A school robotics club wants a glove-controlled four-wheel robot car. Pupils drive it with one gloved right hand: forward, back, left and right. A smartphone rides at the front, standing on its long edge, and works as a network camera. The car lights the floor ahead for it and can sound a horn.

The car runs indoors, on dry hard floors and short carpet, over door bars and cables. It has to turn on the spot between table legs. Pupils pick it up by whatever stands out. It is recharged without being opened, and one switch on the car cuts everything.

The club already teaches on two controllers, and both must be used: a LinkIt ONE board (84 x 53 mm, Uno-pattern headers) on the car and an Arduino Nano on the glove.

The maker is a small sheet-metal and electronics workshop. The volume can't carry moulds or press tools, and one person assembles each car by hand.

| Need | Target or limit |
|---|---|
| Volume | 10 a year |
| Car without phone, to fit its crate | 240 mm long, 190 mm wide, 170 mm high at most |
| Mass of car and glove, without phone | 1.25 kg at most |
| Phone | 200 g, 7 to 9.5 mm thick, fitted without tools |
| Speed at the battery's nominal voltage | at least 0.25 m/s |
| Half a turn on the spot, with phone | 3 s at most, on hard floor and on carpet |
| Ground clearance | at least 12 mm |
| Running time on one charge | 2 h at an average draw of 10 W |
| Radio reach in a room | at least 10 m |
| Stop after loss of signal | within 0.5 s |

# The design

## Turning decides the layout

Straight driving on a level floor asks little. The hard case is turning on the spot with the phone on, because a fixed wheel at the other end of the car is dragged sideways. Being lifted by one projecting part is the second case.

| Choice | Taken | Rejected, and why |
|---|---|---|
| Drive | two rear motors, run against each other | Four motors: 1.18 + 0.25 - 0.055 kg of idle axles, bushes and nuts = 1.38 kg, over the limit. Steered front wheels: no turn on the spot |
| Command | thumb touches one of four fingertips | Tilt sensor: a hand at rest can drive the car, and it needs calibrating |
| Phone holder | two sprung forks | Screw clamp: slower, and one more loose part |
| Motor seat | slot open downward | Round hole: the second motor can't be fitted, as shown below |

## Two motors across one axle

A 12 V centre-shaft gearmotor with a 37 mm gearbox gives 0.15 N m rated. Its body is 55 mm long, of which 9 mm is the threaded nose, so 46 mm lies inside the wall. Two take 92 mm. A deck 104 mm wide in 1 mm sheet has 102 mm inside, which leaves 10 mm between the end caps and 5 mm between their bearing bosses. A 63 mm body would need 2 x 54 = 108 mm, so the length must be specified when ordering.

With round holes, the second motor would have to back off by its 9 mm nose, and there are only 5 mm. So each nose rises up a 14.3 mm slot, and the car's weight keeps it in the round end. A ring nut clamps it from outside. The motors stand a quarter turn apart, so no solder tag faces another.

The wheels are bought, 70 mm in diameter with a 6 mm bore. At the rear the boss points outward, because the motor nut reaches into the wheel. An M3 screw crosses boss and shaft. At 0.31 N m peak it puts 0.31 / 0.009 = 34 N on each wall, or about 6 MPa on 3 x 2 mm of ABS.

## Weight behind, hard treads in front

The car weighs about 1.07 kg and the phone 0.2 kg, 12.5 N in all. With the battery behind the motors, I estimate 58% on the rear: 3.6 N on each rear tyre and 5.2 N on the front pair. The wheelbase is 109 mm and the rear track 131 mm.

- **Hard front treads, friction 0.55:** each rear tyre must push 5.2 x 0.55 x 109 / 131 = 2.4 N. It can, at friction 1. The torque is 2.4 x 0.035 = 0.08 N m, against 0.15 rated.
- **Rubber in front, friction 1:** 4.3 N, more than the 3.6 N of grip. The tyres slip.
- **Battery under the middle of the deck:** about 1.7 N moves forward. The push needed rises to 3.2 N and the grip falls to 2.8 N.

So the front wheels lose their rubber for split nylon treads, and the pack goes in a tray at the rear. If the car runs against a wall, each rear tyre slips at 6.2 x 1 x 0.035 = 0.22 N m at most, with the whole weight on the rear pair, below the 0.31 N m at which the motor stalls.

The front wheels turn on headed steel axles in brass bushes. Their bosses point inward and stop the axles.

## Forks that spring onto the phone

Each fork has a foot angle, a long front strip, a step bracket and a short rear strip. The rear strip leans 8.5° forward, so the slot narrows from 13 mm to 5 mm and grips the whole thickness range. The step is 15.5 mm deep, which leaves 9.9 mm free at the low screw head. A 15 mm step would leave 9.4 mm, and a 9.5 mm phone would touch the screw. With the deeper step, a lean of 8° would cost some grip on thin phones; the extra half degree keeps it. I estimate a grip of about 3 N per fork, still to be tested.

Lifted by a fork tip with its phone, the car hangs 12.5 N on a lever of about 60 mm. Across a bolt hole that is 750 / 1.38 mm³ = 540 MPa. Soft sheet yields near 140 MPa, so all four pieces are hard. C45 can be tempered to as little as 490 MPa, so its temper must be set for well over 540 MPa.

The lamp board stands out too, and glue alone is not sized for lifting. So two M4 screws hold it to two more foot angles, turned over under the deck and clamped by the forks' own deck screws. Lifted by a lower corner of the board, the car puts 12.5 x 77.7 / 50.4 = 19.3 N on the nearer angle. Its bend bears 19.3 x 38.5 / 2.1 mm³ = 350 MPa, less than the fork does.

## Glove, radio and supply

Five tinned brass discs sit on the fingertips of a bought riding glove. The thumb carries 5 V, and each finger feeds one Nano input. A 9 V block on the back of the hand supplies the glove through its own switch. The finger wires run in bows, so that the fingers can curl. A 433 MHz transmitter and receiver link the two, each with a quarter-wave aerial (300 / 433 / 4 = 0.173 m).

The car needs 2 h x 10 W = 20 Wh. A three-cell pack of 11.1 V and 2 Ah holds 22 Wh, and falls short once it has lost a tenth of its capacity. So the pack has 2.5 Ah and holds 28 Wh. It is 6 mm deeper than the smaller one, and the tray's rear wall stands 6 mm behind the deck to make room. Lifted there, the car puts about 12.5 x 29 / 10 = 36 N on the two M3 tray screws. With all of it on one, the tab's bend bears 36 x 7.5 / 4 mm³ = 68 MPa, half the yield of soft sheet. The pack is charged through a socket in that wall. A latching switch cuts the whole supply.

An SN754410 bridge (1 A, 2 A peak) carries the 0.64 A of a stalled motor on a full pack. It loses about 2.5 V, so two stalled motors make 2 x 0.64 x 2.5 = 3.2 W in it, over its 2.1 W at 25 °C. Clamp diodes and a 0.5 A resettable fuse for each motor protect it. A stalled motor may not open that fuse, so a thermal switch, bedded in heat-proof silicone on each motor's can, breaks one of its leads at 70 °C. A step-down converter ahead of the 5 V regulator keeps the regulator's loss near 0.4 W. Six white lamps light the floor ahead, and a piezo buzzer is the horn.

The battery and motor leads plug in under the receiver board, through a window in the deck. The battery has three poles and the motors two, so the battery's plug can't enter a motor socket. Hot glue anchors the bundles above and below the deck.

## What each piece is made of

At ten a year, everything made here comes from flat stock, bar or powder, without moulds or press tools.

| Piece | Material | Process | What it asks of the shape |
|---|---|---|---|
| Chassis | steel DC01, 1 mm | laser, fold, powder coat | reliefs beside the rear tabs |
| Battery tray | steel DC01, 1 mm | laser, fold, zinc | lip folded before rear wall |
| Foot angle, step bracket | steel C45, 1 mm | laser, fold, harden, temper, zinc, bake | bends made while soft |
| Long and short strip | spring steel, 1 mm | laser, zinc, bake | flat |
| Axle bush | brass C360 | turned from hexagon | head is the bar's own section |
| Idle axle | steel 11SMnPb30 | turned, cross hole tapped | one head |
| Idle tread | PA12 | powder printed | split, to pass the rim's lip |
| Contact | brass C260, 2 mm | laser, tumble, tin | flat |
| Board pads and strips | foam, 3 mm | laser | flat |
| Receiver, lamp and glove boards | FR4 | etched, soldered | 2.54 mm grid |
| Motors, thermal switches, wheels, pack, glove, controllers, radios, fasteners | - | bought | - |

## Building and servicing it

1. Fit the bushes, idle axles and motors, with the thermal switches and motor leads already on.
2. Build the forks and bolt them to the deck, each with a foot angle under the deck for the lamp board.
3. Fit the treads and wheels. Seat the hub screws at 0.1 N m only, with a dry acrylic locking coat that suits ABS.
4. Fix the receiver board, main board and lamps.
5. Slide the loaded tray in from behind, drive its two screws from below and plug in the leads.
6. Fit out the glove, then test with the wheels lifted.

The pack comes out with two screws and one plug, once the bead of glue under the deck is peeled off its lead. A motor drops out once its wheel, nut and plug are off and its leads are freed from the same bead.

## Check against the brief

| Target | Verdict |
|---|---|
| 10 a year | met: no moulds or dies |
| 240 x 190 x 170 mm | met: 209 over the lamps, 166 over the rear bosses, 149 to the fork tips |
| 1.25 kg | not shown: the estimate of 1.18 kg is only 6% below, so car and glove must be weighed |
| Phone 200 g, 7 to 9.5 mm | thickness met: 9.9 mm free at the screw heads, if the bends hold within 0.4 mm; grip to be tested |
| 0.25 m/s | met: the bridge leaves the motors about 10 V, so 83 rpm x 0.22 m / 60 = 0.30 m/s |
| Half turn in 3 s, hard floor | to be tested; estimate 110°/s or more, so under 2 s |
| Half turn in 3 s, carpet | missed by estimate: about 45°/s, so 4 s |
| 12 mm clearance | met: 14.6 mm under the tray screws |
| Door bars and cables | not shown: at friction 1 a rear tyre climbs 35 x (1 - cos 45°) = 10 mm; the club must say how high its bars are |
| Turn between table legs | open: it takes a clear circle of 0.33 m, as the front wheels swing out 165 mm; the legs' spacing is to be asked |
| 2 h at 10 W | met by calculation: 11.1 x 2.5 / 10 = 2.8 h with a new pack, and 2.1 h once it has lost a quarter of its capacity |
| Reach 10 m | to be tested |
| Stop within 0.5 s | to be tested; the firmware, which is not part of this program, cuts both motors 0.3 s after the last valid command, which leaves 0.2 s to come to rest |

Known weak spots:

- On carpet all four wheels grip alike, so the car turns slowly and drifts forward. To stay with two motors, the front wheels must become omni wheels; their mass and the turn on carpet have to be checked.
- Speed falls as the pack empties.
- There are no encoders, so the pupil corrects the course.
- Nothing is sealed against water, so floors must be dry.
- A jammed motor may not open its fuse. It then relies on the thermal switch on its can, with the bridge's thermal shutdown as the last guard. A test with the wheel held must show whether 70 °C is the right setting. The switch closes again as the motor cools. For two stalled motors the bridge needs a heat sink.
- Lifting by one fork, or by a corner of the lamp board, also bends the 1 mm deck at the foot. Over the foot's 12.7 mm width a fork's load makes 750 / 2.1 mm³ = 357 MPa, far past yield, so a wider plate must spread it before the test. The upright radio card stands out too, and it is not sized for lifting. It must lie flat, out of a hand's grasp. The bridge, the switch and the wires fill the room round it, so the receiver board needs a new layout for that.

The model that follows is still without the omni wheels, the flat radio card, the deck plates and the heat sink; the clamp diodes and motor fuses stand only in its wiring notes. No car should go to pupils until the car is safe to lift, and tests have shown that the thermal switches keep the motors from overheating and that the car stops within 0.5 s of losing the signal. The omni wheels must come first too, unless you let them follow, which I have yet to ask: without them the turn on carpet falls short of your list.

design.py (build123d, millimetres) builds the pieces and their assembly, and ends with product, the parts list, where each made piece names the folder of its shop programs. Its other words: bodies: what moves as one, the first standing still; joins: how the copies of a body hold; joints: a tree, each at 0 in the pose drawn; holds_by: the pair that keeps a setting, or hand, or load; rolls: how it runs on the floor; cables: drawn only; order: each copy with the way it comes from, and how far; show: about six seconds of the product at work; along: threaded on before the wire is fixed; beside: lies by the product; carries: the load of its use; yearly: how many are made in a year; spec: the ratings, loads, sizes and flows of such a product; drives: what moves each axis; tools: tool points with their payload. Part 1 of 3:

FILE: design.py
"""Glove-controlled four-wheel robot car, with its glove beside it. x is to the right, y forward, z up."""
import math

from build123d import *


# ---------------------------------------------------------------- chassis
SHEET, BEND_R, CORNER_R = 1, 1.5, 3
DECK_L, DECK_W, DECK_Z = 190, 104, 57
FLANGE_H = 40
FLANGE_Z, WALL_X = DECK_Z - FLANGE_H, DECK_W / 2 - SHEET
REAR_Y, FRONT_Y, AXLE_Z = -50, 59, 35
NOSE_SLOT, BUSH_HOLE = 14.3, 10.3  # the motor's nose rises straight up the slot, and the car's weight keeps it in the slot's round end
TAB_L, TAB_W, RELIEF_W, RELIEF_H = 24, 13, 2, 4  # two tabs at the rear end carry the battery tray
TAB_Y = (TAB_L - DECK_L) / 2
TRAY_SCREWS, TRAY_HOLE = [(x, TAB_Y + 1) for x in (-44, 44)], 3.4
WINDOW_AT, WINDOW = (-2.5, 16.5), (25, 38, 3)  # under the receiver board, for its plugs and for air to the bridge's copper

# ---------------------------------------------------------------- wheels
TYRE_D, TYRE_W, TREAD_D = 70, 18, 66
RIBS, RIB_W = 24, 5.2
RIM_W, RIM_SEAT_D, RIM_LIP_D, RIM_BORE, WEB_T, WEB_R = 20.5, 63, 64.5, 57, 2.5, 1
IDLE_TREAD_W, IDLE_TREAD_BORE, IDLE_TREAD_SPLIT = TYRE_W - 0.4, RIM_SEAT_D + 0.1, 0.8
BOSS_D, BOSS_END, HUB_SCREW_AT = 13, 17.5, 13.5  # from the wheel's middle plane
BORE_D = 6  # fits the 6 mm shaft of a centre-shaft gearmotor
HUB_SCREW_D, HUB_SCREW_L, HUB_HOLE, HUB_SEAT_D, HUB_SEAT_AT = 3, 12, 3.2, 5, 7  # the screw runs through the shaft into the boss's far wall
REAR_X, FRONT_X = 65.5, 71.5
REAR_SCREW_ANGLE, FRONT_SCREW_ANGLE = -40, 180  # from forward, upward
LEAD_IN = 0.4

# ---------------------------------------------------------------- drive and idle axles
GEARBOX_D, GEARBOX_L, CAN_D, CAN_L, MOTOR_TAG_L, MOTOR_TAG_PITCH = 37, 21, 28, 25, 4, 19  # the 37 mm centre-shaft gearmotor, 55 long with its nose
MOTOR_TURNS = (0, 90)  # left and right stand a quarter turn apart, so that no tag faces another
THERMAL, THERMAL_AT, THERMAL_LEAD_R = (4, 7.5, 16), -20, 15.9  # thermal switch on the front of each can; its leads leave the end toward the car's middle
NOSE_D, NOSE_L, NOSE_PITCH = 14, 9, 1  # M14 x 1
SHAFT_D, SHAFT_L, SHAFT_CROSS_AT = 5.95, 32, REAR_X + HUB_SCREW_AT - WALL_X  # with an M3 cross hole as sold
MOTOR_NUT_D, MOTOR_NUT_L, MOTOR_NUT_R = 25, 8.5, 2.5
PIN_HOLE, PIN_PITCH = 2.5, 19.5  # for a pin spanner
BUSH_D, BUSH_PITCH, BUSH_L, BUSH_AF, BUSH_HEAD = 10, 1, 14, 12, 1.6  # M10 x 1
BUSH_PILOT, BUSH_RELIEF_W, BUSH_RELIEF_D = 0.9, 1.5, 8.6
END_PLAY = 0.3
AXLE_X = DECK_W / 2 - BUSH_L - END_PLAY
AXLE_L, AXLE_HEAD_D, AXLE_HEAD_L = 35, 9.5, 2
AXLE_CROSS_AT = FRONT_X - HUB_SCREW_AT - AXLE_X

# ---------------------------------------------------------------- battery, behind the motors, where its weight bears on the driven wheels
PACK_L, PACK_W, PACK_H = 74, 30, 35  # three flat cells in a hard plastic case
TRAY_L, TRAY_W, TRAY_WALL_H, TRAY_EAR = 98, 32.4, 37, 29
TRAY_OUT = 6  # the rear wall stands behind the deck, to make room for the pack
TRAY_LIP_L, TRAY_LIP_H = 2 * (WALL_X - GEARBOX_L - 3), 20  # between the gearboxes, and above the pack's middle, so that a bump can't tip the pack onto the motors
TRAY_Y, TRAY_Z = (TRAY_W - DECK_L) / 2 - TRAY_OUT, FLANGE_Z + SHEET
CLINCH_HOLE, CLINCH_AT = 4.2, [(x, y - TRAY_Y) for x, y in TRAY_SCREWS]  # for M3 clinch nuts in the tray's open ears
JACK_X, JACK_Z, JACK_D, JACK_HOLE, JACK_L = 43, 14, 8, 8.2, 13  # 5.5 x 2.1 charging socket with an M8 x 1 thread, in the tray's rear wall
BELT_W, BELT_T, BELT_SLOT = 12, 1, (2, 14)
BELT_X = PACK_L / 2 + BELT_T / 2

# ---------------------------------------------------------------- phone forks, of half-inch construction strip
STRIP_W, STRIP_HOLE = 12.7, 4.4
LONG_HOLES, LONG_PITCH, SHORT_HOLES, SHORT_PITCH = 7, 12.7, 5, 11
FORK_X, FORK_Y = 25.2, 94
FOOT_L, FOOT_SCREW_AT, FOOT_SLOT, LEG_HOLE_Z = 13.5, 7, 2, 9
STEP_W, STEP_HOLE_Z, STEP_TIP = 15.5, 7, 5.5  # the step's front leg points down, so that its screw lies below the phone
STEP_KNEE, STEP_RISE = SHEET / 2 - STEP_W, LEG_HOLE_Z - SHEET / 2  # the rear leg's root and hole, on the sheet's middle line
LEAN = 8.5  # the slot narrows from 13 to 5 mm, and pinches a phone of 7 to 9.5 mm with about 3 N; the phone opens it by leaning on the long strips' tips
FOOT_BOLT_Z = DECK_Z + LEG_HOLE_Z
LAMP_BOLT_Z = DECK_Z - SHEET - LEG_HOLE_Z  # two more foot angles hang under the deck and carry the lamp board
STEP_BOLT_Z = FOOT_BOLT_Z + LONG_PITCH
STEP_Z = STEP_BOLT_Z + STEP_HOLE_Z

# ---------------------------------------------------------------- pierced boards; places on them are (column, row)
PITCH, BOARD_T, BOARD_HOLE, STAND_OFF = 2.54, 1.6, 1, 3
BOARD_Z = DECK_Z + STAND_OFF
BOARD_TOP = BOARD_Z + BOARD_T
LEG = BOARD_T + 1
RECEIVER_BOARD = (39, 52.5, 15, 20)  # width, length, columns, rows
RECEIVER_AT = (-4.5, 18.5)
BRIDGE_AT, BUZZER_AT, TRANSISTOR_AT, REGULATOR_AT = (4.5, 9.5), (2.5, 17), (6, 17), (13, 16)
CAPACITORS_AT, SWITCH_AT, RADIO_AT = [(8.5, 17), (10.5, 16)], (13, 9), (11.5, 2)
SOCKETS_AT, SOCKET_POLES = [(10, 13), (9.5, 10), (9.5, 7)], [3, 2, 2]  # battery, left motor, right motor: the battery's plug fits no other socket
CONVERTER_AT = (6, 4)  # under the board
BOARD_STRIP = (3, 40, STAND_OFF)  # foam tape under the receiver board's long edges
MAIN_PADS = {"IN2": (2, 7), "IN1": (2, 12), "HORN": (1, 14), "LIGHT": (5, 19), "IN4": (7, 12), "IN3": (7, 7),
             "EN1": (6, 0), "EN2": (7, 0), "DATA": (8, 0), "+5V": (9, 0), "GND": (10, 0)}
FRONT_PADS, TAIL_PADS = [(1, 19), (9, 15)], [(11, 0), (12, 0)]
LAMP_BOARD = (105, 40, 39, 15)
LAMPS_AT = [(column, 14) for column in (1.5, 5.5, 12.5, 25.5, 32.5, 36.5)]  # their leads clear the foot angles behind the board
LAMP_LANDS = [(9, 11), (29, 11)]  # left undrilled and bare, for the board's screws
LAMP_PADS = [(0, 9), (0, 11)]
TAIL_X, TAIL_LEAD = 46.5, 24
GLOVE_BOARD = (34, 52.5, 13, 20)
NANO_AT, TRANSMITTER_AT, SLIDE_AT = (7, 11), (9, 1), (0, 12)
GLOVE_PADS = {"VIN": (2, 4), "GND": (2, 5), "THUMB": (2, 7), "INDEX": (12, 5), "MIDDLE": (12, 10), "RING": (12, 11), "LITTLE": (12, 4)}
RESISTORS_AT, RESISTOR_SPAN = [(12, 7.5), (11, 8.5), (8, 8.5), (6, 8.5)], 3
CORNER_GLUE, SPOT_GLUE, BEAD_GLUE, ANCHOR_GLUE, TAIL_GLUE = (9, 9, 6), (10, 9, 3.2), (18, 7, 2.5), (24, 8, 5), (10, 6, 4.5)
ANCHOR_AT, CLIP_AT, BEADS_X = (10, -21), (8.5, 58.5), (-42.5, -9.3, 9.3, 42.5)
UNDER_ANCHOR_AT = (-3, -22)  # holds the battery's and the motors' leads under the deck

# ---------------------------------------------------------------- bought electronic parts: (length, width, height)
DIP_SOCKET, DIP_BODY, DIP_ROWS = (10, 20.4, 3.5), (6.4, 19.4, 3.4), 7.62
TO220_BODY, TO220_TAB, TO220_RISE, TO220_LIFT = (3.2, 10, 9), (1.3, 10, 15.5), 4, 3.5
SWITCH_BODY, BUTTON_D, BUTTON_H, BUTTON_TRAVEL, TAG_Z = (8.4, 12, 6), 4.6, 3, 1.5, 2.4
RADIO, TRANSMITTER, MODULE_Y, MODULE_Z, RADIO_X, TRANSMITTER_X = (30, 1.2, 14), (19, 1.2, 19), 2.2, 3.5, -9.3, 2.4
COIL_OUT, RADIO_PASSIVES = 3.5, [(-21, 15.5), (-17.5, 15.5), (-12, 15.8), (-7, 15.8), (-2.5, 15.5), (-2, 8), (3.5, 8.5)]
NANO, NANO_ROWS, NANO_LIFT = (18, 43.2, BOARD_T), 15.24, 11
XH_SOCKET, XH_PLUG = (2.4, 5.8, 7), (0.7, 4.1, 7.7)  # JST XH: the length is this and a pitch for each pole
CONVERTER, RESISTOR, WIRE_PIN = (11.5, 7.6, 10.2), (2.1, 5.6), (2.4, 3)  # the last two as (diameter, length)
BLOCK_9V, SNAP_PITCH, SNAP_H = (26.5, 45, 17.5), 12.7, 3  # IEC 6F22

# ---------------------------------------------------------------- main board, about its middle; headers in the Arduino Uno R3 pattern
MAIN_L, MAIN_W, MAIN_AT, MAIN_NOSE = 84, 53, (1, -63), (1.8, 17, -19)  # the right edge stands out between two places
HEADER_Y, HEADER_H = 24.13, 8.5
HEADER_10_X, HEADER_8_X, POWER_X, HEADER_6_X = -10.5, 13.9, -3.9, 16.45
DIGITAL_X = [*(HEADER_10_X + k * PITCH for k in (2.5, 3.5, 4.5)), *(HEADER_8_X + k * PITCH for k in (-3.5, -2.5, -1.5, -0.5, 0.5, 1.5))]  # D10 to D2
SUPPLY_X = [POWER_X + k * PITCH for k in (0.5, 2.5)]  # 5 V and ground
GROVE_X, GROVE_Y = (-1.5, 8), 12.7
MAIN_RINGS, MAIN_DIODES = [(-39.5, 24.4), (38, -24.2)], [(-24.2, 3.5), (-20.7, -19.4)]
MAIN_TAGS = [*((x - 3.5, GROVE_Y + 2 * k - 3, 0) for x in GROVE_X for k in range(4)), *((x, 14.1, 90) for x in (-38.6, -35.8, -33, -30.2)), *((-34, y, 0) for y in (-20, -22))]  # x, y, angle
MAIN_HOLES = [(-25.7, HEADER_Y), (25.3, 8.9), (25.3, -19)]
MAIN_CHIPS = [(-11.4, 8.6), (-25.6, -7.4), (-20.9, -15.8), (14.7, 6.6), (-29.9, -0.2),
              (-25.5, 14.9), (-22.2, 14.9), (-16.5, 16), (-13.2, 16), (-9.9, 16)]
MAIN_PASSIVES = [*((x, 18.6) for x in (-26, -23.8, -21.6, -17.5, -15.3, -13.1, -10.9)), *((x, y) for x in (-25.4, -22.4) for y in (7.5, 10.5)),
                 *((x, y) for x in (-9.5, -7.5, -5.5, -3.5) for y in (-4.5, -7.5, -10.5)), *((x, y) for x in (10.5, 13.2, 15.8) for y in (-2, -6)),
                 (19, -0.5), (-28.5, -7.5), (-28.5, -16), (-24.5, -16), (-27.5, -24.3), (-16, -24.3)]
BOARD_PAD, PAD_X = (12, 42, STAND_OFF), 33

# ---------------------------------------------------------------- glove, about the middle of the hand
GLOVE_X = -140
CLOTH, CONTACT_T, GUARD_T, FLANGE_T, FLANGE_W, LINING_T = 1, 2, 2, 1.2, 2.2, 0.5
RIDGE_W, RIDGE_H, STITCH, STITCH_PITCH, PORE_D, PORE_PITCH = 1.2, 0.4, (1.8, 0.5, 0.3), 3, 0.9, 3.6
GUSSET_Z, WELT_Z, SEAM_Z, BACK_Z, BACK_R = CONTACT_T + CLOTH, 4.5, 8.5, 14, 5
GUARD_TOP = BACK_Z + GUARD_T
CUFF_Y, CUFF_W = -91, 10
CUFF_PLANE = Plane((0, CUFF_Y, 0), z_dir=(0, 1, 0))
# The outline of the glove, as corners (x, y, radius): at the palm's edge, and at the seam of the back.
PALM = [(42, -106, 8), (57.5, 15, 200),
        (57.5, 106, 9), (38, 106, 10), (34.8, 84, 60), (34.8, 32, 0.8), (33, 32, 0.8), (33, 90, 100),  # little finger
        (31, 127, 11), (7, 127, 11), (2.6, 89, 100), (5, 33, 0.8), (3.2, 33, 0.8), (0.4, 89, 100),  # ring finger
        (-2, 134, 14), (-33, 134, 14), (-30, 86, 100), (-27, 35, 0.8), (-28.8, 35, 0.8), (-31.8, 86, 100),  # middle finger
        (-33.5, 120, 11), (-57, 120, 11), (-57, 45, 200), (-58, 17, 2),  # index finger
        (-104, 33.5, 12), (-113, 12, 11), (-80, -8, 30), (-60, -29, 10),  # thumb
        (-62, -46, 14), (-49, -67, 20), (-42, -106, 8)]
BACK = [(41, -105, 7), (56.5, 15, 200),
        (56.5, 104.5, 6.5), (42.5, 104.5, 7), (41, 75, 60), (39, 27, 3), (30.5, 27, 3), (32.2, 90, 100),
        (30.2, 125, 7.5), (14, 125, 7.5), (8, 70, 100), (9.5, 28, 3.5), (1.5, 28, 3.5), (-0.6, 89, 100),
        (-2.8, 133, 11), (-26.5, 133, 11), (-25, 81, 100), (-21, 30, 3.5), (-30, 30, 3.5), (-32.6, 86, 100),
        (-34.4, 117, 9), (-54, 117, 9), (-56, 45, 200), (-57, 15.5, 3),
        (-103.5, 32.3, 11), (-111.7, 12.4, 10), (-79.5, -7, 30), (-57, -29, 10),
        (-44, -38, 14), (-37, -60, 20), (-37, -105, 7)]
KNUCKLE_GUARD = [(-36, 35, 1), (-50, 21, 1), (-39, -2, 1), (-35, -3, 1), (-33, -13, 1), (-27, -13, 1), (-20, 4, 2), (-14, 4, 2), (-12, 10, 2),
                 (12, 7, 2), (18, 13, 2), (33, 13, 4), (35, 0, 2), (45, -7, 1), (48, 4, 1), (51, 5, 1), (57, 28, 1), (44, 40, 1), (41, 24, 3), (30, 24, 4),
                 (28, 47, 2), (11, 58, 1), (10, 26, 4), (-1, 26, 4), (-6, 56, 1), (-21, 45, 2), (-19, 19, 3), (-29, 19, 3)]
KNUCKLE_VENTS, KNUCKLE_VENT = [(-31, 11), (-10, 22), (21, 25), (43, 17)], (6, 3)
KNUCKLE_LINES = [[(-30, -4), (-42, 20), (-37, 25), (-35, 18)], [(-17, 17), (30, 19)], [(44, 2), (51, 27), (46, 33), (46, 24)],
                 *([(x - 4.5, y - 8), (x, y), (x + 4.5, y - 8)] for x, y in ((-12, 46), (-12, 41), (19, 48), (19, 43)))]
WRIST_GUARD = [(-20, -19, 3), (-22, -28, 5), (-19, -44, 3), (-17, -50, 2), (-12, -54, 3), (-4, -47, 8), (23, -47, 2), (22, -27, 2), (43, -26, 1), (13, -3, 3), (-3, -10, 5)]
WRIST_LINES = [[(-14, -48), (-11, -49), (-4, -43.8), (11, -43.8)], [(15, -10), (19, -15), (26, -18)]]
BATTERY_PAD, BATTERY_PAD_AT = (20, 38, CLOTH), (-1, -2.5)  # hook-and-loop tape under the 9 V block, about the block's middle
FINGER_GUARD = [(-9.5, 1.5, 2), (9.5, -1.5, 2), (1, 34, 1)]
FINGER_GUARDS_AT = [(-40, 53, -5), (-11.5, 69, 3), (22, 68.5, -2), (48.5, 51, -2)]  # x, y, angle
THUMB_PATCH = [(-54, 7, 2), (-69, 8, 5), (-78, -4, 6), (-60, -23, 3), (-54, -20, 2)]
TIP_PATCH = [(-56, 13.5, 1), (-86, 24, 3), (-88, 12, 3), (-82, 8.5, 2), (-76, 17, 3), (-69.5, 16, 3), (-69, 8.2, 1), (-56, 7.4, 1)]
# The wrist slit is open to the glove's inside, and runs out through the cuff. Its binding goes up the palm's edge, round the end, and down the back's edge.
VENT = [(-42.5, CUFF_Y, 7), (-42.5, -86, 7), (-46, -70, 7), (-59.5, -46, 7), (-56.5, -33, 8.5), (-46, -36.5, 10.6), (-35.2, -69, 10.6), (-35.2, CUFF_Y, 10.6)]
BINDING_D, BINDING_BEND = 6.6, 5.5
VENT_LINING = [(-55, -36, 3), (-57, -50, 8), (-43, -73, 2), (-34, -73, 2), (-44, -36, 3)]
LOOP_PAD = [(-35, -64, 2), (-35, -80.5, 1), (2, -80.5, 1), (1, -64, 4)]
HOOK_TAPE_AT, HOOK_TAPE_TURN, HOOK_TAPE_W, HOOK_TAPE_BEND = (-36, -77.5), 8, 13, 5
HOOK_TAPE = [(-8.8, 7), (-8, BACK_Z + 1.5 * CLOTH), (30, BACK_Z + 1.5 * CLOTH)]  # from the palm side of the slit, over it, and onto the loop pad
CUFF_STRAP = [(-37, -67, 1.5), (-34, -88, 1.5), (4, -83, 2), (-1, -65, 12)]
CONTACT_D, CONTACT_SLOT, TIP_GLUE = 13, (1.6, 5), (7, 4, 1.8)  # a stiff disc, the slot that its wire is soldered into, and the bead that grips the wire's sheath
TIP_GLUE_AT = (CONTACT_D + TIP_GLUE[1]) / 2 + 0.2
CONTACTS_AT = [(-46, 107, -30), (-17.5, 120, 0), (19, 113, 10), (47, 92.5, -10), (-97, 17, 5)]  # x, y, angle: index to little finger, then the thumb
THUMB_GLUE_AT, LEAD_GLUE_AT = (-51.5, -24), (5, -60.5)
GLOVE_TURN, GLOVE_BOARD_AT, BLOCK_AT, GLOVE_SWITCH_AT = 4, (-1.7, -14.5), (35.3, -44.6), (-25, -50.5, 66)

ON_FLOOR = (Align.CENTER, Align.CENTER, Align.MIN)
UNDER = (Align.CENTER, Align.CENTER, Align.MAX)


# ================================================================ sketches and simple bodies
def bent(*points, radius=BEND_R, thickness=SHEET):
    """The section of a bent sheet along its middle line."""
    with BuildSketch() as s:
        with BuildLine():
            FilletPolyline(*points, radius=radius + thickness / 2)
        trace(line_width=thickness)
    return s.sketch


def grown(corners, by):
    """The corners of an anticlockwise outline, moved outward."""
    out = []
    for a, b, c in zip(corners[-1:] + corners, corners, corners[1:] + corners[:1]):
        at = Vector(b[:2])
        u, v = (at - Vector(a[:2])).normalized(), (Vector(c[:2]) - at).normalized()
        p = at + Vector(u.Y + v.Y, -u.X - v.X) * (by / (1 + u.dot(v)))
        out.append((p.X, p.Y, b[2] + by * math.copysign(1, u.cross(v).Z)))
    return out


def outline(corners, z=0):
    """A closed wire of lines and tangent arcs round corners (x, y, radius)."""
    arcs = []
    for a, b, c in zip(corners[-1:] + corners, corners, corners[1:] + corners[:1]):
        at = Vector(*b[:2], z)
        u, v = (at - Vector(*a[:2], z)).normalized(), (Vector(*c[:2], z) - at).normalized()
        reach = b[2] * math.tan(math.radians(u.get_angle(v)) / 2)
        arcs.append(Edge.make_tangent_arc(at - u * reach, u, at + v * reach))
    return Wire([e for a, b in zip(arcs, arcs[1:] + arcs[:1]) for e in (a, Edge.make_line(a @ 1, b @ 0))])


def grid(board, column, row):
    """A grid point of a pierced board, from its middle."""
    return (column - (board[2] - 1) / 2) * PITCH, (row - (board[3] - 1) / 2) * PITCH


def block(length, width, height, edge=0.0):
    with BuildPart() as p:
        Box(length, width, height, align=ON_FLOOR)
        if edge:
            fillet(p.edges().filter_by(Axis.Z), edge)
    return p.part


# ================================================================ chassis and battery
def make_chassis():
    x, top, low = WALL_X + SHEET / 2, DECK_Z - SHEET / 2, FLANGE_Z + SHEET / 2
    channel = Plane.XZ * bent((-x, FLANGE_Z), (-x, top), (x, top), (x, FLANGE_Z))
    tabs = [Plane.XZ.offset(-TAB_Y) * bent((s * x, FLANGE_Z + RELIEF_H), (s * x, low), (s * (DECK_W / 2 - TAB_W), low)) for s in (-1, 1)]
    with BuildPart() as p:
        extrude(channel, DECK_L / 2, both=True)
        fillet(p.edges().filter_by(Axis.X).group_by(Axis.Z)[0].group_by(Axis.Y)[-1], CORNER_R)
        with BuildSketch(Plane.YZ):
            with Locations((REAR_Y, AXLE_Z)):
                Circle(NOSE_SLOT / 2)
                Rectangle(NOSE_SLOT, AXLE_Z, align=(Align.CENTER, Align.MAX))
            with Locations((FRONT_Y, AXLE_Z)):
                Circle(BUSH_HOLE / 2)
            with Locations((TAB_Y, FLANGE_Z)):
                Rectangle(TAB_L, 2 * (RELIEF_H - RELIEF_W / 2))
                with Locations(((TAB_L + RELIEF_W) / 2, 0)):
                    SlotOverall(2 * RELIEF_H, RELIEF_W, rotation=90)
        extrude(amount=DECK_W, both=True, mode=Mode.SUBTRACT)
        fillet([e for e in p.edges().filter_by(Axis.X).group_by(Axis.Z)[0] if abs(e.center().Y - REAR_Y) < NOSE_SLOT], CORNER_R)
        for tab in tabs:
            extrude(tab, TAB_L / 2, both=True)
        fillet([e for e in p.edges().filter_by(Axis.Z) if abs(e.center().X) < DECK_W / 2 - TAB_W + 0.1], CORNER_R)
        with BuildSketch(Plane.XY.offset(DECK_Z)):
            with Locations(WINDOW_AT):
                RectangleRounded(*WINDOW)
            with Locations(*((s * FORK_X, FORK_Y - FOOT_SCREW_AT) for s in (-1, 1))):
                Circle(STRIP_HOLE / 2)
        extrude(amount=-SHEET, mode=Mode.SUBTRACT)
        with BuildSketch(Plane.XY.offset(FLANGE_Z)):
            with Locations(*TRAY_SCREWS):
                Circle(TRAY_HOLE / 2)
        extrude(amount=SHEET, mode=Mode.SUBTRACT)
    return p.part


def make_battery_tray():
    """It slides in from behind on the chassis tabs; its rear wall shields the pack and carries the charging socket."""
    y, ear = (TRAY_W - SHEET) / 2, TRAY_EAR - TRAY_W / 2
    wall = Plane.YZ * bent((-y, TRAY_WALL_H), (-y, SHEET / 2), (ear, SHEET / 2))
    lip = Plane.YZ * bent((0, SHEET / 2), (y, SHEET / 2), (y, TRAY_LIP_H))
    with BuildPart() as p:
        extrude(wall, TRAY_L / 2, both=True)
        fillet(p.edges().filter_by(Axis.Y).group_by(Axis.Z)[-1] + p.edges().filter_by(Axis.Z).group_by(Axis.Y)[-1], CORNER_R)
        extrude(lip, TRAY_LIP_L / 2, both=True)
        with BuildSketch():
            with Locations(*CLINCH_AT):
                Circle(CLINCH_HOLE / 2)
            with GridLocations(2 * BELT_X, 0, 2, 1):
                SlotOverall(BELT_SLOT[1], BELT_SLOT[0], rotation=90)
        extrude(amount=SHEET, mode=Mode.SUBTRACT)
        with BuildSketch(Plane.XZ):
            with Locations((JACK_X, JACK_Z)):
                Circle(JACK_HOLE / 2)
        extrude(amount=TRAY_W, mode=Mode.SUBTRACT)
    return p.part


def make_battery():
    with BuildPart() as p:
        Box(PACK_L, PACK_W, PACK_H, align=ON_FLOOR)
        fillet(p.edges().filter_by(Axis.X), 3)
        fillet(p.edges().filter_by(Plane.YZ), 1)
    return p.part


def make_battery_strap():
    with BuildPart() as p:
        with BuildSketch(Plane.XZ):
            with Locations((0, (PACK_H + SHEET) / 2)):
                RectangleRounded(PACK_L + 2 * BELT_T, PACK_H + SHEET + 2 * BELT_T, BELT_T + 0.5)
                RectangleRounded(PACK_L, PACK_H + SHEET, 0.5, mode=Mode.SUBTRACT)
        extrude(amount=BELT_W / 2, both=True)
    return p.part


def make_charging_socket():  # its flange bears on z = 0
    with BuildPart() as p:
        Cylinder(10 / 2, 2, align=ON_FLOOR)
        Cylinder(JACK_D / 2, 8, align=UNDER)
        Cylinder(6.5 / 2, JACK_L, align=UNDER)
        with Locations((0, 0, 2)):
            Hole(5.6 / 2, 9)
        with Locations((0, 0, -7)):
            Cylinder(2 / 2, 8, align=ON_FLOOR)
    return p.part


# ================================================================ wheels, drives and axles
def make_rim():
    """The boss points along z, the hub screw along x."""
    with BuildPart() as p:
        with BuildSketch(Plane.XZ) as s:
            with Locations((RIM_BORE / 2, 0)):
                Rectangle((RIM_LIP_D - RIM_BORE) / 2, RIM_W, align=(Align.MIN, Align.CENTER))
            with Locations((RIM_SEAT_D / 2, 0)):
                Rectangle(RIM_LIP_D, TYRE_W, align=(Align.MIN, Align.CENTER), mode=Mode.SUBTRACT)
            with Locations((0, -WEB_T / 2)):
                Rectangle(RIM_BORE / 2, WEB_T, align=Align.MIN)
                Rectangle(BOSS_D / 2, BOSS_END + WEB_T / 2, align=Align.MIN)
            fillet([v for v in s.vertices() if v.X > 1 and abs(abs(v.Y) - WEB_T / 2) < 0.01 and (v.Y > 0 or v.X > BOSS_D)], WEB_R)
            chamfer([v for v in s.vertices() if v.X > 1 and abs(v.Y) > RIM_W / 2 - 0.01], LEAD_IN)
        revolve(axis=Axis.Z)
        with Locations((0, 0, BOSS_END)):
            CounterSinkHole(BORE_D / 2, BORE_D / 2 + LEAD_IN, counter_sink_angle=90)
        with Locations(Plane((HUB_SEAT_AT, 0, HUB_SCREW_AT), z_dir=(1, 0, 0))):
            Cylinder(HUB_SEAT_D / 2, 2, align=UNDER)
            Cylinder(HUB_HOLE / 2, HUB_SCREW_L + 0.6, align=UNDER, mode=Mode.SUBTRACT)
    return p.part


def tread_section(bore):
    with BuildSketch() as s:
        with PolarLocations(TYRE_D / 2, RIBS):
            Rectangle(2 * (TYRE_D - TREAD_D), RIB_W)
        Circle(TREAD_D / 2)
        Circle(TYRE_D / 2, mode=Mode.INTERSECT)
        Circle(bore / 2, mode=Mode.SUBTRACT)
    return s.sketch


def make_tyre():
    section = tread_section(RIM_SEAT_D)
    with BuildPart() as p:
        extrude(section, TYRE_W / 2, both=True)
    return p.part


def make_idle_tread():  # it takes the rubber's place on the front wheels, whose hard ribs slide sideways in a turn
    """Split in one groove, so that it springs over the rim's lip."""
    section = tread_section(IDLE_TREAD_BORE)
    with BuildPart() as p:
        extrude(section, IDLE_TREAD_W / 2, both=True)
        with PolarLocations(TREAD_D / 2, 1, start_angle=180 / RIBS):
            Box(RIB_W, IDLE_TREAD_SPLIT, TYRE_W, mode=Mode.SUBTRACT)
    return p.part


def make_gearbox():  # its face lies against the flange at z = 0
    with BuildPart() as p:
        Cylinder(GEARBOX_D / 2, GEARBOX_L, align=UNDER)
        Cylinder(NOSE_D / 2, NOSE_L, align=ON_FLOOR)
        chamfer(p.edges().filter_by(GeomType.CIRCLE).filter_by(lambda e: e.radius > NOSE_D or e.center().Z > 1), 0.6)
        with Locations((0, 0, NOSE_L)):
            Hole(BORE_D / 2, NOSE_L)
        with Locations((0, 0, -GEARBOX_L)):
            with PolarLocations((GEARBOX_D + CAN_D) / 4, 3):
                Cylinder(1.7, 1.4, align=UNDER)
    return p.part


def make_motor():
    with BuildPart() as p:
        Cylinder(CAN_D / 2, CAN_L, align=UNDER)
        fillet(p.edges().sort_by(Axis.Z)[0], 1.5)
        with Locations((0, 0, -CAN_L)):
            Cylinder(5, 2.5, align=UNDER)
            with GridLocations(MOTOR_TAG_PITCH, 0, 2, 1):
                Box(0.5, 2.8, MOTOR_TAG_L, align=UNDER)
    return p.part


def make_thermal_switch():
    """It beds on the motor's can, whose axis is z, on the side toward x."""
    with BuildPart() as p:
        with Locations((CAN_D / 2 - 0.6, 0, THERMAL_AT)):
            Box(*THERMAL, align=(Align.MIN, Align.CENTER, Align.MIN))
        Cylinder(CAN_D / 2, 3 * CAN_L, mode=Mode.SUBTRACT)
    return p.part


def make_motor_shaft():
    with BuildPart() as p:
        Cylinder(SHAFT_D / 2, SHAFT_L, align=ON_FLOOR)
        chamfer(p.edges().sort_by(Axis.Z)[-1], LEAD_IN)
        with Locations((0, 0, SHAFT_CROSS_AT)):
            Cylinder(HUB_SCREW_D / 2, 2 * SHAFT_D, rotation=(0, 90, 0), mode=Mode.SUBTRACT)
    return p.part


def make_motor_nut():
    with BuildPart() as p:
        Cylinder(MOTOR_NUT_D / 2, MOTOR_NUT_L, align=ON_FLOOR)
        fillet(p.edges().sort_by(Axis.Z)[-1], MOTOR_NUT_R)
        Hole(NOSE_D / 2)  # M14 x 1, for the gearmotor's nose
        with GridLocations(PIN_PITCH, 0, 2, 1):
            Hole(PIN_HOLE / 2)
    return p.part


def make_axle_bush():  # the head bears on z = 0
    with BuildPart() as p:
        Cylinder(BUSH_D / 2, BUSH_L, align=UNDER)
        chamfer(p.edges().sort_by(Axis.Z)[0], (BUSH_D - BUSH_RELIEF_D) / 2)
        with BuildSketch(Plane.XY.offset(-BUSH_PILOT)):
            Circle(BUSH_D)
            Circle(BUSH_RELIEF_D / 2, mode=Mode.SUBTRACT)
        extrude(amount=-BUSH_RELIEF_W, mode=Mode.SUBTRACT)
        with BuildSketch():
            RegularPolygon(BUSH_AF / 2, 6, major_radius=False)
        extrude(amount=BUSH_HEAD)
        with Locations(Plane((0, 0, -BUSH_L), z_dir=(0, 0, -1))):
            CounterSinkHole(BORE_D / 2, BORE_D / 2 + LEAD_IN, counter_sink_angle=90)
    return p.part


def make_idle_axle():  # the head bears on z = 0
    with BuildPart() as p:
        Cylinder(SHAFT_D / 2, AXLE_L, align=ON_FLOOR)
        chamfer(p.edges().sort_by(Axis.Z)[-1], LEAD_IN)
        Cylinder(AXLE_HEAD_D / 2, AXLE_HEAD_L, align=UNDER)
        with Locations((0, 0, AXLE_CROSS_AT)):
            Cylinder(HUB_SCREW_D / 2, 2 * SHAFT_D, rotation=(0, 90, 0), mode=Mode.SUBTRACT)  # tapped M3
    return p.part


# ================================================================ forks
def strip(holes, pitch):
    with BuildPart() as p:
        with BuildSketch():
            with Locations((0, (holes - 1) * pitch / 2)):
                SlotCenterToCenter((holes - 1) * pitch, STRIP_W, rotation=90)
                with GridLocations(0, pitch, 1, holes):
                    Circle(STRIP_HOLE / 2, mode=Mode.SUBTRACT)
        extrude(amount=SHEET)
    return p.part


def make_long_strip():
    return strip(LONG_HOLES, LONG_PITCH)


def make_short_strip():
    return strip(SHORT_HOLES, SHORT_PITCH)


def round_end(part, face, tip=STRIP_W / 2):
    """Drills a leg at the origin of a plane on its face, and rounds it off along that plane's y."""
    with BuildPart() as p:
        add(part)
        with BuildSketch(face):
            with Locations((0, tip - STRIP_W / 2)):
                Rectangle(2 * STRIP_W, 2 * STRIP_W, align=(Align.CENTER, Align.MIN))
                Circle(STRIP_W / 2, mode=Mode.SUBTRACT)
            Circle(STRIP_HOLE / 2)
        extrude(amount=2 * SHEET, both=True, mode=Mode.SUBTRACT)
    return p.part


def make_foot_angle():
    section = Plane.YZ * bent((-2 * FOOT_L, SHEET / 2), (-SHEET / 2, SHEET / 2), (-SHEET / 2, 2 * STRIP_W))
    with BuildPart() as p:
        extrude(section, STRIP_W / 2, both=True)
        with BuildSketch():
            SlotOverall(2 * FOOT_L, STRIP_W, rotation=90)
            with Locations((0, -FOOT_SCREW_AT - FOOT_SLOT / 2)):
                SlotCenterToCenter(FOOT_SLOT, STRIP_HOLE, rotation=90, mode=Mode.SUBTRACT)
        extrude(amount=2 * STRIP_W, mode=Mode.INTERSECT)
    return round_end(p.part, Plane((0, 0, LEG_HOLE_Z), x_dir=(-1, 0, 0), z_dir=(0, 1, 0)))


# On the front face of the step bracket's rear leg, at its hole: y up the leg, z forward.
LEANING = Plane(Pos(0, STEP_KNEE, -SHEET / 2) * Rot(-LEAN, 0, 0) * Pos(0, SHEET / 2, STEP_RISE) * Rot(-90, 0, 0) * Rot(0, 0, 180))


def make_step_bracket():
    """The phone stands on z = 0; the front leg bears on the long strip at y = 0."""
    top = LEANING.from_local_coords((0, STRIP_W, -SHEET / 2))
    section = Plane.YZ * bent((top.Y, top.Z), (STEP_KNEE, -SHEET / 2), (-SHEET / 2, -SHEET / 2), (-SHEET / 2, -STEP_HOLE_Z - STRIP_W))
    with BuildPart() as p:
        extrude(section, STRIP_W / 2, both=True)
    return round_end(round_end(p.part, LEANING), Plane((0, 0, -STEP_HOLE_Z), x_dir=(1, 0, 0), z_dir=(0, 1, 0)), STEP_TIP)


# ================================================================ standard fasteners
def pan_screw(d, length):  # ISO 7045
    head_d, head_h = {3: (5.6, 2.4), 4: (8, 3.1)}[d]
    with BuildPart() as p:
        Cylinder(head_d / 2, head_h, align=ON_FLOOR)
        fillet(p.edges().sort_by(Axis.Z)[-1], 0.55 * head_h)
        Cylinder(d / 2, length, align=UNDER)
        chamfer(p.edges().sort_by(Axis.Z)[0], 0.12 * d)
        with BuildSketch(Plane.XY.offset(head_h)):
            Rectangle(d, d / 5)
            Rectangle(d / 5, d)
        extrude(amount=-0.6 * head_h, mode=Mode.SUBTRACT)
    return p.part


def hex_nut(d, across, height):
    with BuildPart() as p:
        Cylinder(across / math.sqrt(3) + 0.01, height, align=ON_FLOOR)
        chamfer(p.edges().filter_by(GeomType.CIRCLE), across / 14)
        with BuildSketch():
            RegularPolygon(across / 2, 6, major_radius=False)
            Circle(d / 2, mode=Mode.SUBTRACT)
        extrude(amount=height, mode=Mode.INTERSECT)
    return p.part


def make_strip_screw():
    with BuildPart() as p:
        with BuildSketch(Plane.XZ):
            with BuildLine():
                Polyline((1.55, 2.2), (0, 2.2), (0, -8), (1.55, -8), (2, -7.5), (2, 0), (3.8, 0), (3.8, 0.35))
                RadiusArc((3.8, 0.35), (1.55, 2.2), -4.2)
            make_face()
        revolve(axis=Axis.Z)
        with BuildSketch(Plane.XY.offset(2.2)):
            RegularPolygon(2.5 / 2, 6, major_radius=False)
        extrude(amount=-1.5, mode=Mode.SUBTRACT)
    return p.part


def make_bush_nut():  # ISO 10511, with its nylon ring
    body = hex_nut(BUSH_D, 16, 8.4)
    with BuildPart() as p:
        add(body)
        with Locations((0, 0, 8.4)):
            Cone(15 / 2, 12.8 / 2, 3, align=ON_FLOOR)
        Hole(BUSH_D / 2)
    return p.part


def make_clinch_nut():
    with BuildPart() as p:
        Cylinder(6.3 / 2, 1.5, align=ON_FLOOR)
        Cylinder(CLINCH_HOLE / 2, 0.9, align=UNDER)
        Hole(3 / 2)
    return p.part


# ================================================================ boards, pads and hot glue
def pierced_board(board):
    with BuildPart() as p:
        with BuildSketch():
            Rectangle(*board[:2])
            with GridLocations(PITCH, PITCH, *board[2:]):
                Circle(BOARD_HOLE / 2, mode=Mode.SUBTRACT)
        extrude(amount=BOARD_T)
    return p.part


def make_receiver_board():
    return pierced_board(RECEIVER_BOARD)


def make_lamp_board():
    board = pierced_board(LAMP_BOARD)
    with BuildPart() as p:
        add(board)
        with Locations(*(grid(LAMP_BOARD, *at) for at in LAMP_LANDS)):
            Box(3 * PITCH, 3 * PITCH, BOARD_T, align=ON_FLOOR)
        with Locations(*((s * FORK_X, LAMP_BOLT_Z - DECK_Z + LAMP_BOARD[1] / 2) for s in (-1, 1))):
            Cylinder(STRIP_HOLE / 2, 3 * BOARD_T, mode=Mode.SUBTRACT)
    return p.part


def make_glove_board():
    return pierced_board(GLOVE_BOARD)


def make_board_pad():
    return block(*BOARD_PAD, edge=2)


def make_board_strip():
    return block(*BOARD_STRIP, edge=1)


def glue(length, width, height):
    """A rounded bead of hot glue."""
    with BuildPart() as p:
        with BuildSketch():
            SlotOverall(length, width) if length > width else Circle(width / 2)
        extrude(amount=height)
        fillet(p.edges().group_by(Axis.Z)[-1], min(0.9 * height, 0.45 * width))
    return p.part


def make_corner_glue():
    """It grips the corner of a board that lies toward +x and +y."""
    bead = glue(*CORNER_GLUE)
    with BuildPart() as p:
        with Locations((0.5, 0.5)):
            add(bead)
        with Locations((0, 0, STAND_OFF)):
            Box(CORNER_GLUE[0], CORNER_GLUE[1], BOARD_T, align=Align.MIN, mode=Mode.SUBTRACT)
    return p.part


def make_tail_glue():
    bead = glue(*TAIL_GLUE)
    with BuildPart() as p:
        add(bead)
        with Locations((0, 0, STAND_OFF)):
            with GridLocations(PITCH, 0, 2, 1):
                Box(0.5, 2 * TAIL_GLUE[1], 0.5, mode=Mode.SUBTRACT)
    return p.part


# ================================================================ bought electronic parts; z = 0 is the top of their board
def legs(*places):
    """Returns round leads that reach through the board."""
    return [Pos(*at) * Solid.make_cylinder(0.3, LEG, Plane.XY.offset(-LEG)) for at in places]


def lamp(lead):
    with BuildPart() as p:
        Cylinder(5 / 2, 8.6, align=ON_FLOOR)
        fillet(p.edges().sort_by(Axis.Z)[-1], 2.4)
        Cylinder(5.8 / 2, 1, align=ON_FLOOR)
        with GridLocations(PITCH, 0, 2, 1):
            Box(0.5, 0.5, lead, align=UNDER)
    return p.part


def make_bridge():
    """The chip in its socket."""
    with BuildPart() as p:
        Box(*DIP_SOCKET, align=ON_FLOOR)
        with Locations((0, 0, DIP_SOCKET[2])):
            Box(*DIP_BODY, align=ON_FLOOR)
        with Locations((0, DIP_BODY[1] / 2, DIP_SOCKET[2] + DIP_BODY[2])):
            Cylinder(1.1, 1.2, mode=Mode.SUBTRACT)
        add(legs(*((x * DIP_ROWS / 2, (k - 3.5) * PITCH) for x in (-1, 1) for k in range(8))))
    return p.part


def make_bridge_leg():
    with BuildPart() as p:
        Box(0.9, 1.3, 2, align=(Align.MIN, Align.CENTER, Align.MIN))
        fillet(p.edges().filter_by(Axis.Y).group_by(Axis.Z)[-1].sort_by(Axis.X)[-1], 0.5)
    return p.part


def make_power_body():
    """TO-220, standing on its leads at z = 0, with its tab toward +x."""
    with BuildPart() as p:
        with Locations((TO220_TAB[0], 0, TO220_RISE)):
            Box(*TO220_BODY, align=(Align.MAX, Align.CENTER, Align.MIN))
        chamfer(p.edges().filter_by(Axis.Z).group_by(Axis.X)[0], 0.4)
        with Locations(*((TO220_TAB[0] - TO220_BODY[0], y * TO220_BODY[1] / 2, TO220_RISE + TO220_BODY[2] / 2) for y in (-1, 1))):
            Cylinder(1.1, 3.6, rotation=(0, 90, 0), mode=Mode.SUBTRACT)
    return p.part


def make_power_tab():
    with BuildPart() as p:
        with BuildSketch(Plane.YZ.offset(TO220_TAB[0])) as s:
            with Locations((0, TO220_RISE)):
                Rectangle(*TO220_TAB[1:], align=(Align.CENTER, Align.MIN))
            chamfer(s.vertices().group_by(Axis.Y)[-1], 1.3)
            with Locations((0, TO220_RISE + TO220_TAB[2] - 3)):
                Circle(3.7 / 2, mode=Mode.SUBTRACT)
        extrude(amount=TO220_TAB[0])
    return p.part


def power_lead(lying):
    with BuildPart() as p:
        Box(0.7, 1.3, TO220_LIFT + 0.25 if lying else TO220_RISE, align=ON_FLOOR)
        if lying:
            with Locations((0, 0, TO220_LIFT)):
                Box(TO220_RISE, 1.3, 0.5, align=(Align.MIN, Align.CENTER, Align.CENTER))
        add(legs((0, 0)))
    return p.part


def make_capacitor():
    with BuildPart() as p:
        Cylinder(5 / 2, 9, align=ON_FLOOR)
        fillet(p.edges().sort_by(Axis.Z)[-1], 0.5)
        with BuildSketch(Plane.XZ):
            with Locations((2.7, 1.4)):
                Circle(0.5)
        revolve(axis=Axis.Z, mode=Mode.SUBTRACT)
        with Locations((0, 0, 9)):
            Hole(3.6 / 2, 0.4)
        add(legs((-PITCH / 2, 0), (PITCH / 2, 0)))
    return p.part


def make_converter():  # SIP-3
    with BuildPart() as p:
        with Locations((0, CONVERTER[1] / 2 - 2)):
            Box(*CONVERTER, align=ON_FLOOR)
        add(legs((-PITCH, 0), (0, 0), (PITCH, 0)))
    return p.part


def make_resistor():
    """Lying along y."""
    d, length = RESISTOR
    end = RESISTOR_SPAN * PITCH / 2
    with BuildPart() as p:
        with Locations(Plane.XZ.shift_origin((0, 0, d / 2))):
            Cylinder(0.42 * d, length - 1)
            with Locations((0, 0, (length - 1.4) / 2), (0, 0, (1.4 - length) / 2)):
                Cylinder(d / 2, 1.4)
            Cylinder(0.25, 2 * end)
        with GridLocations(0, 2 * end, 1, 2):
            Cylinder(0.3, d / 2 + 0.3, align=ON_FLOOR)
        add(legs((0, -end), (0, end)))
    return p.part


def make_wire_pin():
    """The sleeved pin at a wire's end; z = 0 is the top of its header."""
    with BuildPart() as p:
        Cylinder(WIRE_PIN[0] / 2, WIRE_PIN[1], align=ON_FLOOR)
        fillet(p.edges().sort_by(Axis.Z)[-1], 0.5)
        Box(1.14, 1.14, 5.5, align=UNDER)
    return p.part


def make_main_ring():
    with BuildPart() as p:
        Cylinder(2.4 / 2, 0.2, align=ON_FLOOR)
        Hole(1.2 / 2)
    return p.part


def disc(d, height):
    with BuildPart() as p:
        Cylinder(d / 2, height, align=ON_FLOOR)
    return p.part


def make_buzzer():
    with BuildPart() as p:
        Cylinder(12 / 2, 9.5, align=ON_FLOOR)
        fillet(p.edges().sort_by(Axis.Z)[-1], 0.4)
        with Locations((0, 0, 9.5)):
            Hole(1, 2)
        add(legs((-1.5 * PITCH, 0), (1.5 * PITCH, 0)))
    return p.part


def make_switch():
    with BuildPart() as p:
        Box(*SWITCH_BODY, align=ON_FLOOR)
        fillet(p.edges().filter_by(Axis.Z), 2.2)
        with Locations((0, 0, SWITCH_BODY[2])):
            Cylinder(7.4 / 2, 0.8, align=ON_FLOOR)
            Cylinder(BUTTON_D / 2 + 0.05, 2 * (BUTTON_TRAVEL + 1), mode=Mode.SUBTRACT)
    return p.part

def make_button():
    with BuildPart() as p:
        with Locations((0, 0, SWITCH_BODY[2] - 1)):
            Cylinder(BUTTON_D / 2, BUTTON_H + 1.8, align=ON_FLOOR)
        fillet(p.edges().sort_by(Axis.Z)[-1], 1.4)
    return p.part


def switch_tag(on_board):
    with BuildPart() as p:
        with Locations((0, SWITCH_BODY[1] / 2, TAG_Z)):
            Box(3.6, 2.4, 0.4, align=(Align.CENTER, Align.MIN, Align.MIN))
        if on_board:
            with Locations((0, 3 * PITCH)):
                Box(1.6, 0.7, TAG_Z, align=ON_FLOOR)
            add(legs((0, 3 * PITCH)))
    return p.part


def make_slide_switch():
    with BuildPart() as p:
        with Locations((-5.5, 0, -1.2)):
            Box(7, 15.5, 6.4)
        with Locations((-11.5, 1.5, -1.2)):
            Box(5, 5, 4)
        with Locations((-1, 0)):
            with GridLocations(0, PITCH, 1, 3):
                Box(2.8, 1.3, 0.5, align=ON_FLOOR)
        add(legs((0, -PITCH), (0, 0), (0, PITCH)))
    return p.part


def make_radio():
    """The receiver's card, with its tuning coil former and choke."""
    with BuildPart() as p:
        with Locations((RADIO_X, MODULE_Y, MODULE_Z)):
            Box(*RADIO, align=(Align.CENTER, Align.MIN, Align.MIN))
        with Locations((-6, MODULE_Y, 11)):
            Box(6, 5.5, 6, align=(Align.CENTER, Align.MAX, Align.CENTER))
            Cylinder(2, 7, rotation=(90, 0, 0), align=ON_FLOOR)
        with Locations((-12, MODULE_Y - 1.2, 11)):
            Cylinder(1.4, 5)
    return p.part


def make_transmitter():
    with BuildPart() as p:
        with Locations((TRANSMITTER_X, MODULE_Y, MODULE_Z)):
            Box(*TRANSMITTER, align=(Align.CENTER, Align.MIN, Align.MIN))
    return p.part


def module_header(pins):
    with BuildPart() as p:
        Box(pins * PITCH, PITCH, PITCH, align=ON_FLOOR)
        add(legs(*(((k - (pins - 1) / 2) * PITCH, 0) for k in range(pins))))
    return p.part


def make_module_pin():
    with BuildPart() as p:
        with Locations((0, 0, PITCH)):
            Box(0.64, 0.64, PITCH, align=ON_FLOOR)
        with Locations((0, 0, 2 * PITCH)):
            Box(0.64, MODULE_Y, 0.64, align=(Align.CENTER, Align.MIN, Align.MAX))
    return p.part


def make_coil():
    """Three turns of enamelled wire, whose ends reach a card at y = COIL_OUT."""
    with BuildPart() as p:
        with BuildSketch(Plane.XZ):
            with Locations((2.2, 0)):
                with GridLocations(0, 0.6, 1, 3):
                    RegularPolygon(0.36, 8, rotation=22.5)
        revolve(axis=Axis.Z)
        with Locations((-1.5, 1.6, 0.6), (1.5, 1.6, -0.6)):
            Box(0.4, COIL_OUT - 1.6, 0.4, align=(Align.CENTER, Align.MIN, Align.CENTER))
    return p.part


def make_resonator():
    with BuildPart() as p:
        Cylinder(9 / 2, 0.6, align=ON_FLOOR)
        Cylinder(7.8 / 2, 3.2, align=ON_FLOOR)
        fillet(p.edges().sort_by(Axis.Z)[-1], 0.7)
    return p.part


def make_nano():
    with BuildPart() as p:
        with BuildSketch():
            Rectangle(*NANO[:2])
            with GridLocations(NANO_ROWS, PITCH, 2, 15):
                Circle(0.6, mode=Mode.SUBTRACT)
            with GridLocations(NANO_ROWS, 16 * PITCH, 2, 2):
                Circle(0.8, mode=Mode.SUBTRACT)
        extrude(amount=NANO[2])
    return p.part


def make_nano_socket():
    with BuildPart() as p:
        Box(2.5, 15 * PITCH, NANO_LIFT, align=ON_FLOOR)
        with GridLocations(0, PITCH, 1, 15):
            Cylinder(0.55, NANO_LIFT + LEG, align=ON_FLOOR)
        add(legs(*((0, (k - 7) * PITCH) for k in range(15))))
    return p.part


def make_nano_chip():
    with BuildPart() as p:
        Box(7, 7, 1.2, align=ON_FLOOR)
        with GridLocations(0.8, 0, 8, 1):
            Box(0.35, 9, 0.5, align=ON_FLOOR)
        with GridLocations(0, 0.8, 1, 8):
            Box(9, 0.35, 0.5, align=ON_FLOOR)
    return p.part


def side_socket(width, length, height, wall):
    """A socket that opens toward +y."""
    with BuildPart() as p:
        Box(width, length, height, align=ON_FLOOR)
        with Locations((0, 1, height / 2)):
            Box(width - 2 * wall, length, height - 2 * wall, mode=Mode.SUBTRACT)
        with Locations((0, -0.6, height / 2)):
            Box(width / 2, length - 1.2, height / 5)
    return p.part


def keyed(length, width, height, knob):
    """A small switch with its knob on top."""
    with BuildPart() as p:
        Box(length, width, height, align=ON_FLOOR)
        with Locations((0, 0, height)):
            Box(*knob, align=ON_FLOOR)
    return p.part


def make_pin_block():
    with BuildPart() as p:
        Box(2 * PITCH, 3 * PITCH, PITCH, align=ON_FLOOR)
        with GridLocations(PITCH, PITCH, 2, 3):
            Box(0.64, 0.64, HEADER_H, align=ON_FLOOR)
    return p.part


def make_main_board():
    with BuildPart() as p:
        with BuildSketch():
            with Locations((-MAIN_L / 2, 0)):
                RectangleRounded(MAIN_L - MAIN_NOSE[0], MAIN_W, 1.5, align=(Align.MIN, Align.CENTER))
            with Locations((MAIN_L / 2, (MAIN_NOSE[1] + MAIN_NOSE[2]) / 2)):
                Trapezoid(MAIN_NOSE[1] - MAIN_NOSE[2] + 2 * MAIN_NOSE[0], MAIN_NOSE[0], 45, rotation=-90, align=(Align.CENTER, Align.MAX))
            with Locations(*MAIN_HOLES):
                Circle(3.2 / 2, mode=Mode.SUBTRACT)
        extrude(amount=BOARD_T)
        with Locations((6, 0)):
            Box(28, 30, 2.4, align=UNDER)  # the processor's shield
        with Locations((-18, 0)):
            Box(15, 26, 2.4, align=UNDER)  # the SIM and memory card slot
    return p.part


def header(pins):
    with BuildPart() as p:
        Box(pins * PITCH + 0.3, PITCH, HEADER_H, align=ON_FLOOR)
        with Locations((0, 0, HEADER_H)):
            with GridLocations(PITCH, 0, pins, 1):
                Box(1.1, 1.1, 6, align=UNDER, mode=Mode.SUBTRACT)
    return p.part


def make_grove_socket():
    with BuildPart() as p:
        Box(5.2, 12.4, 7, align=ON_FLOOR)
        with Locations((0, 0, 1.5)):
            Box(3.6, 10.8, 7, align=ON_FLOOR, mode=Mode.SUBTRACT)
            with GridLocations(0, 2, 1, 4):
                Box(0.5, 0.5, 4, align=ON_FLOOR)
        with Locations((-2.2, 0, 3)):
            Box(1.2, 6, 7, align=ON_FLOOR, mode=Mode.SUBTRACT)
    return p.part


def make_audio_jack():  # 3.5 mm jack
    with BuildPart() as p:
        Box(13, 6, 5.2, align=ON_FLOOR)
        with Locations(Plane((-8, 0, 2.6), z_dir=(-1, 0, 0))):
            Cylinder(5 / 2, 1.5, align=UNDER)
            Hole(3.6 / 2, 12)
    return p.part


def socket(poles):  # with a keyway for the plug's rib
    with BuildPart() as p:
        Box(XH_SOCKET[0] + poles * PITCH, *XH_SOCKET[1:], align=ON_FLOOR)
        with Locations((0, 0, 2)):
            Box(XH_PLUG[0] + poles * PITCH, *XH_PLUG[1:], align=ON_FLOOR, mode=Mode.SUBTRACT)
        with Locations((0, XH_SOCKET[1] / 2, 3)):
            Box(1.6, 2, XH_SOCKET[2], align=ON_FLOOR, mode=Mode.SUBTRACT)
        add(legs(*(((k - (poles - 1) / 2) * PITCH, 0) for k in range(poles))))
    return p.part


def plug(poles):  # with a flange for the fingernails
    with BuildPart() as p:
        with Locations((0, 0, 2)):
            Box(XH_PLUG[0] + poles * PITCH, *XH_PLUG[1:], align=ON_FLOOR)
        with Locations((0, 0, 2 + XH_PLUG[2])):
            Box(XH_SOCKET[0] + poles * PITCH, XH_PLUG[1], 0.9, align=UNDER)
        with Locations((0, XH_PLUG[1] / 2, 3.5)):
            Box(1.2, 1.4, 6, align=ON_FLOOR)
    return p.part


def make_glove_battery():
    with BuildPart() as p:
        Box(*BLOCK_9V, align=ON_FLOOR)
        fillet(p.edges().filter_by(Axis.Y), 2.5)
        with BuildSketch(Plane.XZ.offset(BLOCK_9V[1] / 2)):
            with Locations((-SNAP_PITCH / 2, BLOCK_9V[2] / 2)):
                Circle(5.7 / 2)
            with Locations((SNAP_PITCH / 2, BLOCK_9V[2] / 2)):
                RegularPolygon(8.5 / 2, 6)
        extrude(amount=SNAP_H)
    return p.part


def make_battery_snap():
    with BuildPart() as p:
        with BuildSketch(Plane.XZ.offset(BLOCK_9V[1] / 2 + SNAP_H)):
            with Locations((0, BLOCK_9V[2] / 2)):
                SlotOverall(BLOCK_9V[0], 13)
        extrude(amount=2.4)
        fillet(p.edges().group_by(Axis.Y)[0], 1.5)
        with BuildSketch(Plane.XZ.offset(BLOCK_9V[1] / 2 + SNAP_H)):
            with Locations((-SNAP_PITCH / 2, BLOCK_9V[2] / 2)):
                Circle(8.5 / 2)
                Circle(5.7 / 2, mode=Mode.SUBTRACT)
        extrude(amount=-2.4)
    return p.part


# ================================================================ glove
def flank(palm, back, by=0.0, lift=0.0, z=GUSSET_Z):
    """The side of the glove: upright to the welt, then sloping to the seam."""
    rows = [(palm, z), (palm, WELT_Z + lift), (back, SEAM_Z + lift)]
    return Solid.make_loft([outline(grown(corners, by), height) for corners, height in rows], ruled=True)


def crown(back, by=0.0, z=SEAM_Z):
    """The rounded top of the glove, from z up."""
    with BuildPart() as p:
        extrude(Face(outline(grown(back, by), z)), BACK_Z + by - z, dir=(0, 0, 1))
        fillet(p.edges().group_by(Axis.Z)[-1], BACK_R + by)
    return p.part


def wrist(by, z):
    """The glove's wrist, grown by a thickness."""
    palm, back = (corners[:2] + corners[-2:] for corners in (PALM, BACK))
    palm, back = ([(x, y, 8) for x, y, _ in corners] for corners in (palm, back))
    side, top = flank(palm, back, 0.9 * by, 0.5 * by, z), crown(back, by, SEAM_Z - 1)
    with BuildPart() as p:
        add([side, top])
    return p.part


def make_vent_binding():
    with BuildPart() as p:
        with BuildLine() as edge:
            FilletPolyline(*VENT, radius=BINDING_BEND)
        with BuildSketch(Plane(VENT[0], z_dir=(0, 1, 0))):
            Circle(BINDING_D / 2)
        sweep(path=edge.line)
    return p.part


def slit(shell):
    """A part of the glove's shell, cut off at the cuff and opened along the wrist slit."""
    binding = make_vent_binding()
    gap = Face(Wire.make_polygon([(x, y, GUSSET_Z + CLOTH) for x, y, _ in VENT]))
    with BuildPart() as p:
        add(shell)
        split(bisect_by=CUFF_PLANE)
        add(binding, mode=Mode.SUBTRACT)
        extrude(gap, BACK_Z, dir=(0, 0, 1), mode=Mode.SUBTRACT)
        add(p.solids().sort_by(SortBy.VOLUME)[-1], mode=Mode.REPLACE)
    return p.part


def pores():
    """The places of the mesh's holes, where nothing is sewn over it."""
    patches = [Face(outline(corners)) for corners in (KNUCKLE_GUARD, WRIST_GUARD, THUMB_PATCH, TIP_PATCH, LOOP_PAD)]
    patches += [Pos(x, y) * Rot(0, 0, a) * Face(outline(FINGER_GUARD)) for x, y, a in FINGER_GUARDS_AT]
    mesh = Compound(Face(outline(grown(BACK, -BACK_R))).cut(*patches).faces())
    rows = Compound([Vertex((i + j % 2 / 2) * PORE_PITCH, CUFF_Y + CUFF_W + j * 0.87 * PORE_PITCH, 0) for i in range(-32, 17) for j in range(1, 70)])
    return [(v.X, v.Y) for v in rows.vertices() - rows.cut(mesh).vertices()]


def make_glove_back():
    shell, places = slit(crown(BACK) - crown(BACK, -CLOTH, SEAM_Z - 1)), pores()
    with BuildPart() as p:
        add(shell)
        with Locations(*((x, y, BACK_Z) for x, y in places)):
            Cylinder(PORE_D / 2, 3 * CLOTH, mode=Mode.SUBTRACT)
    return p.part
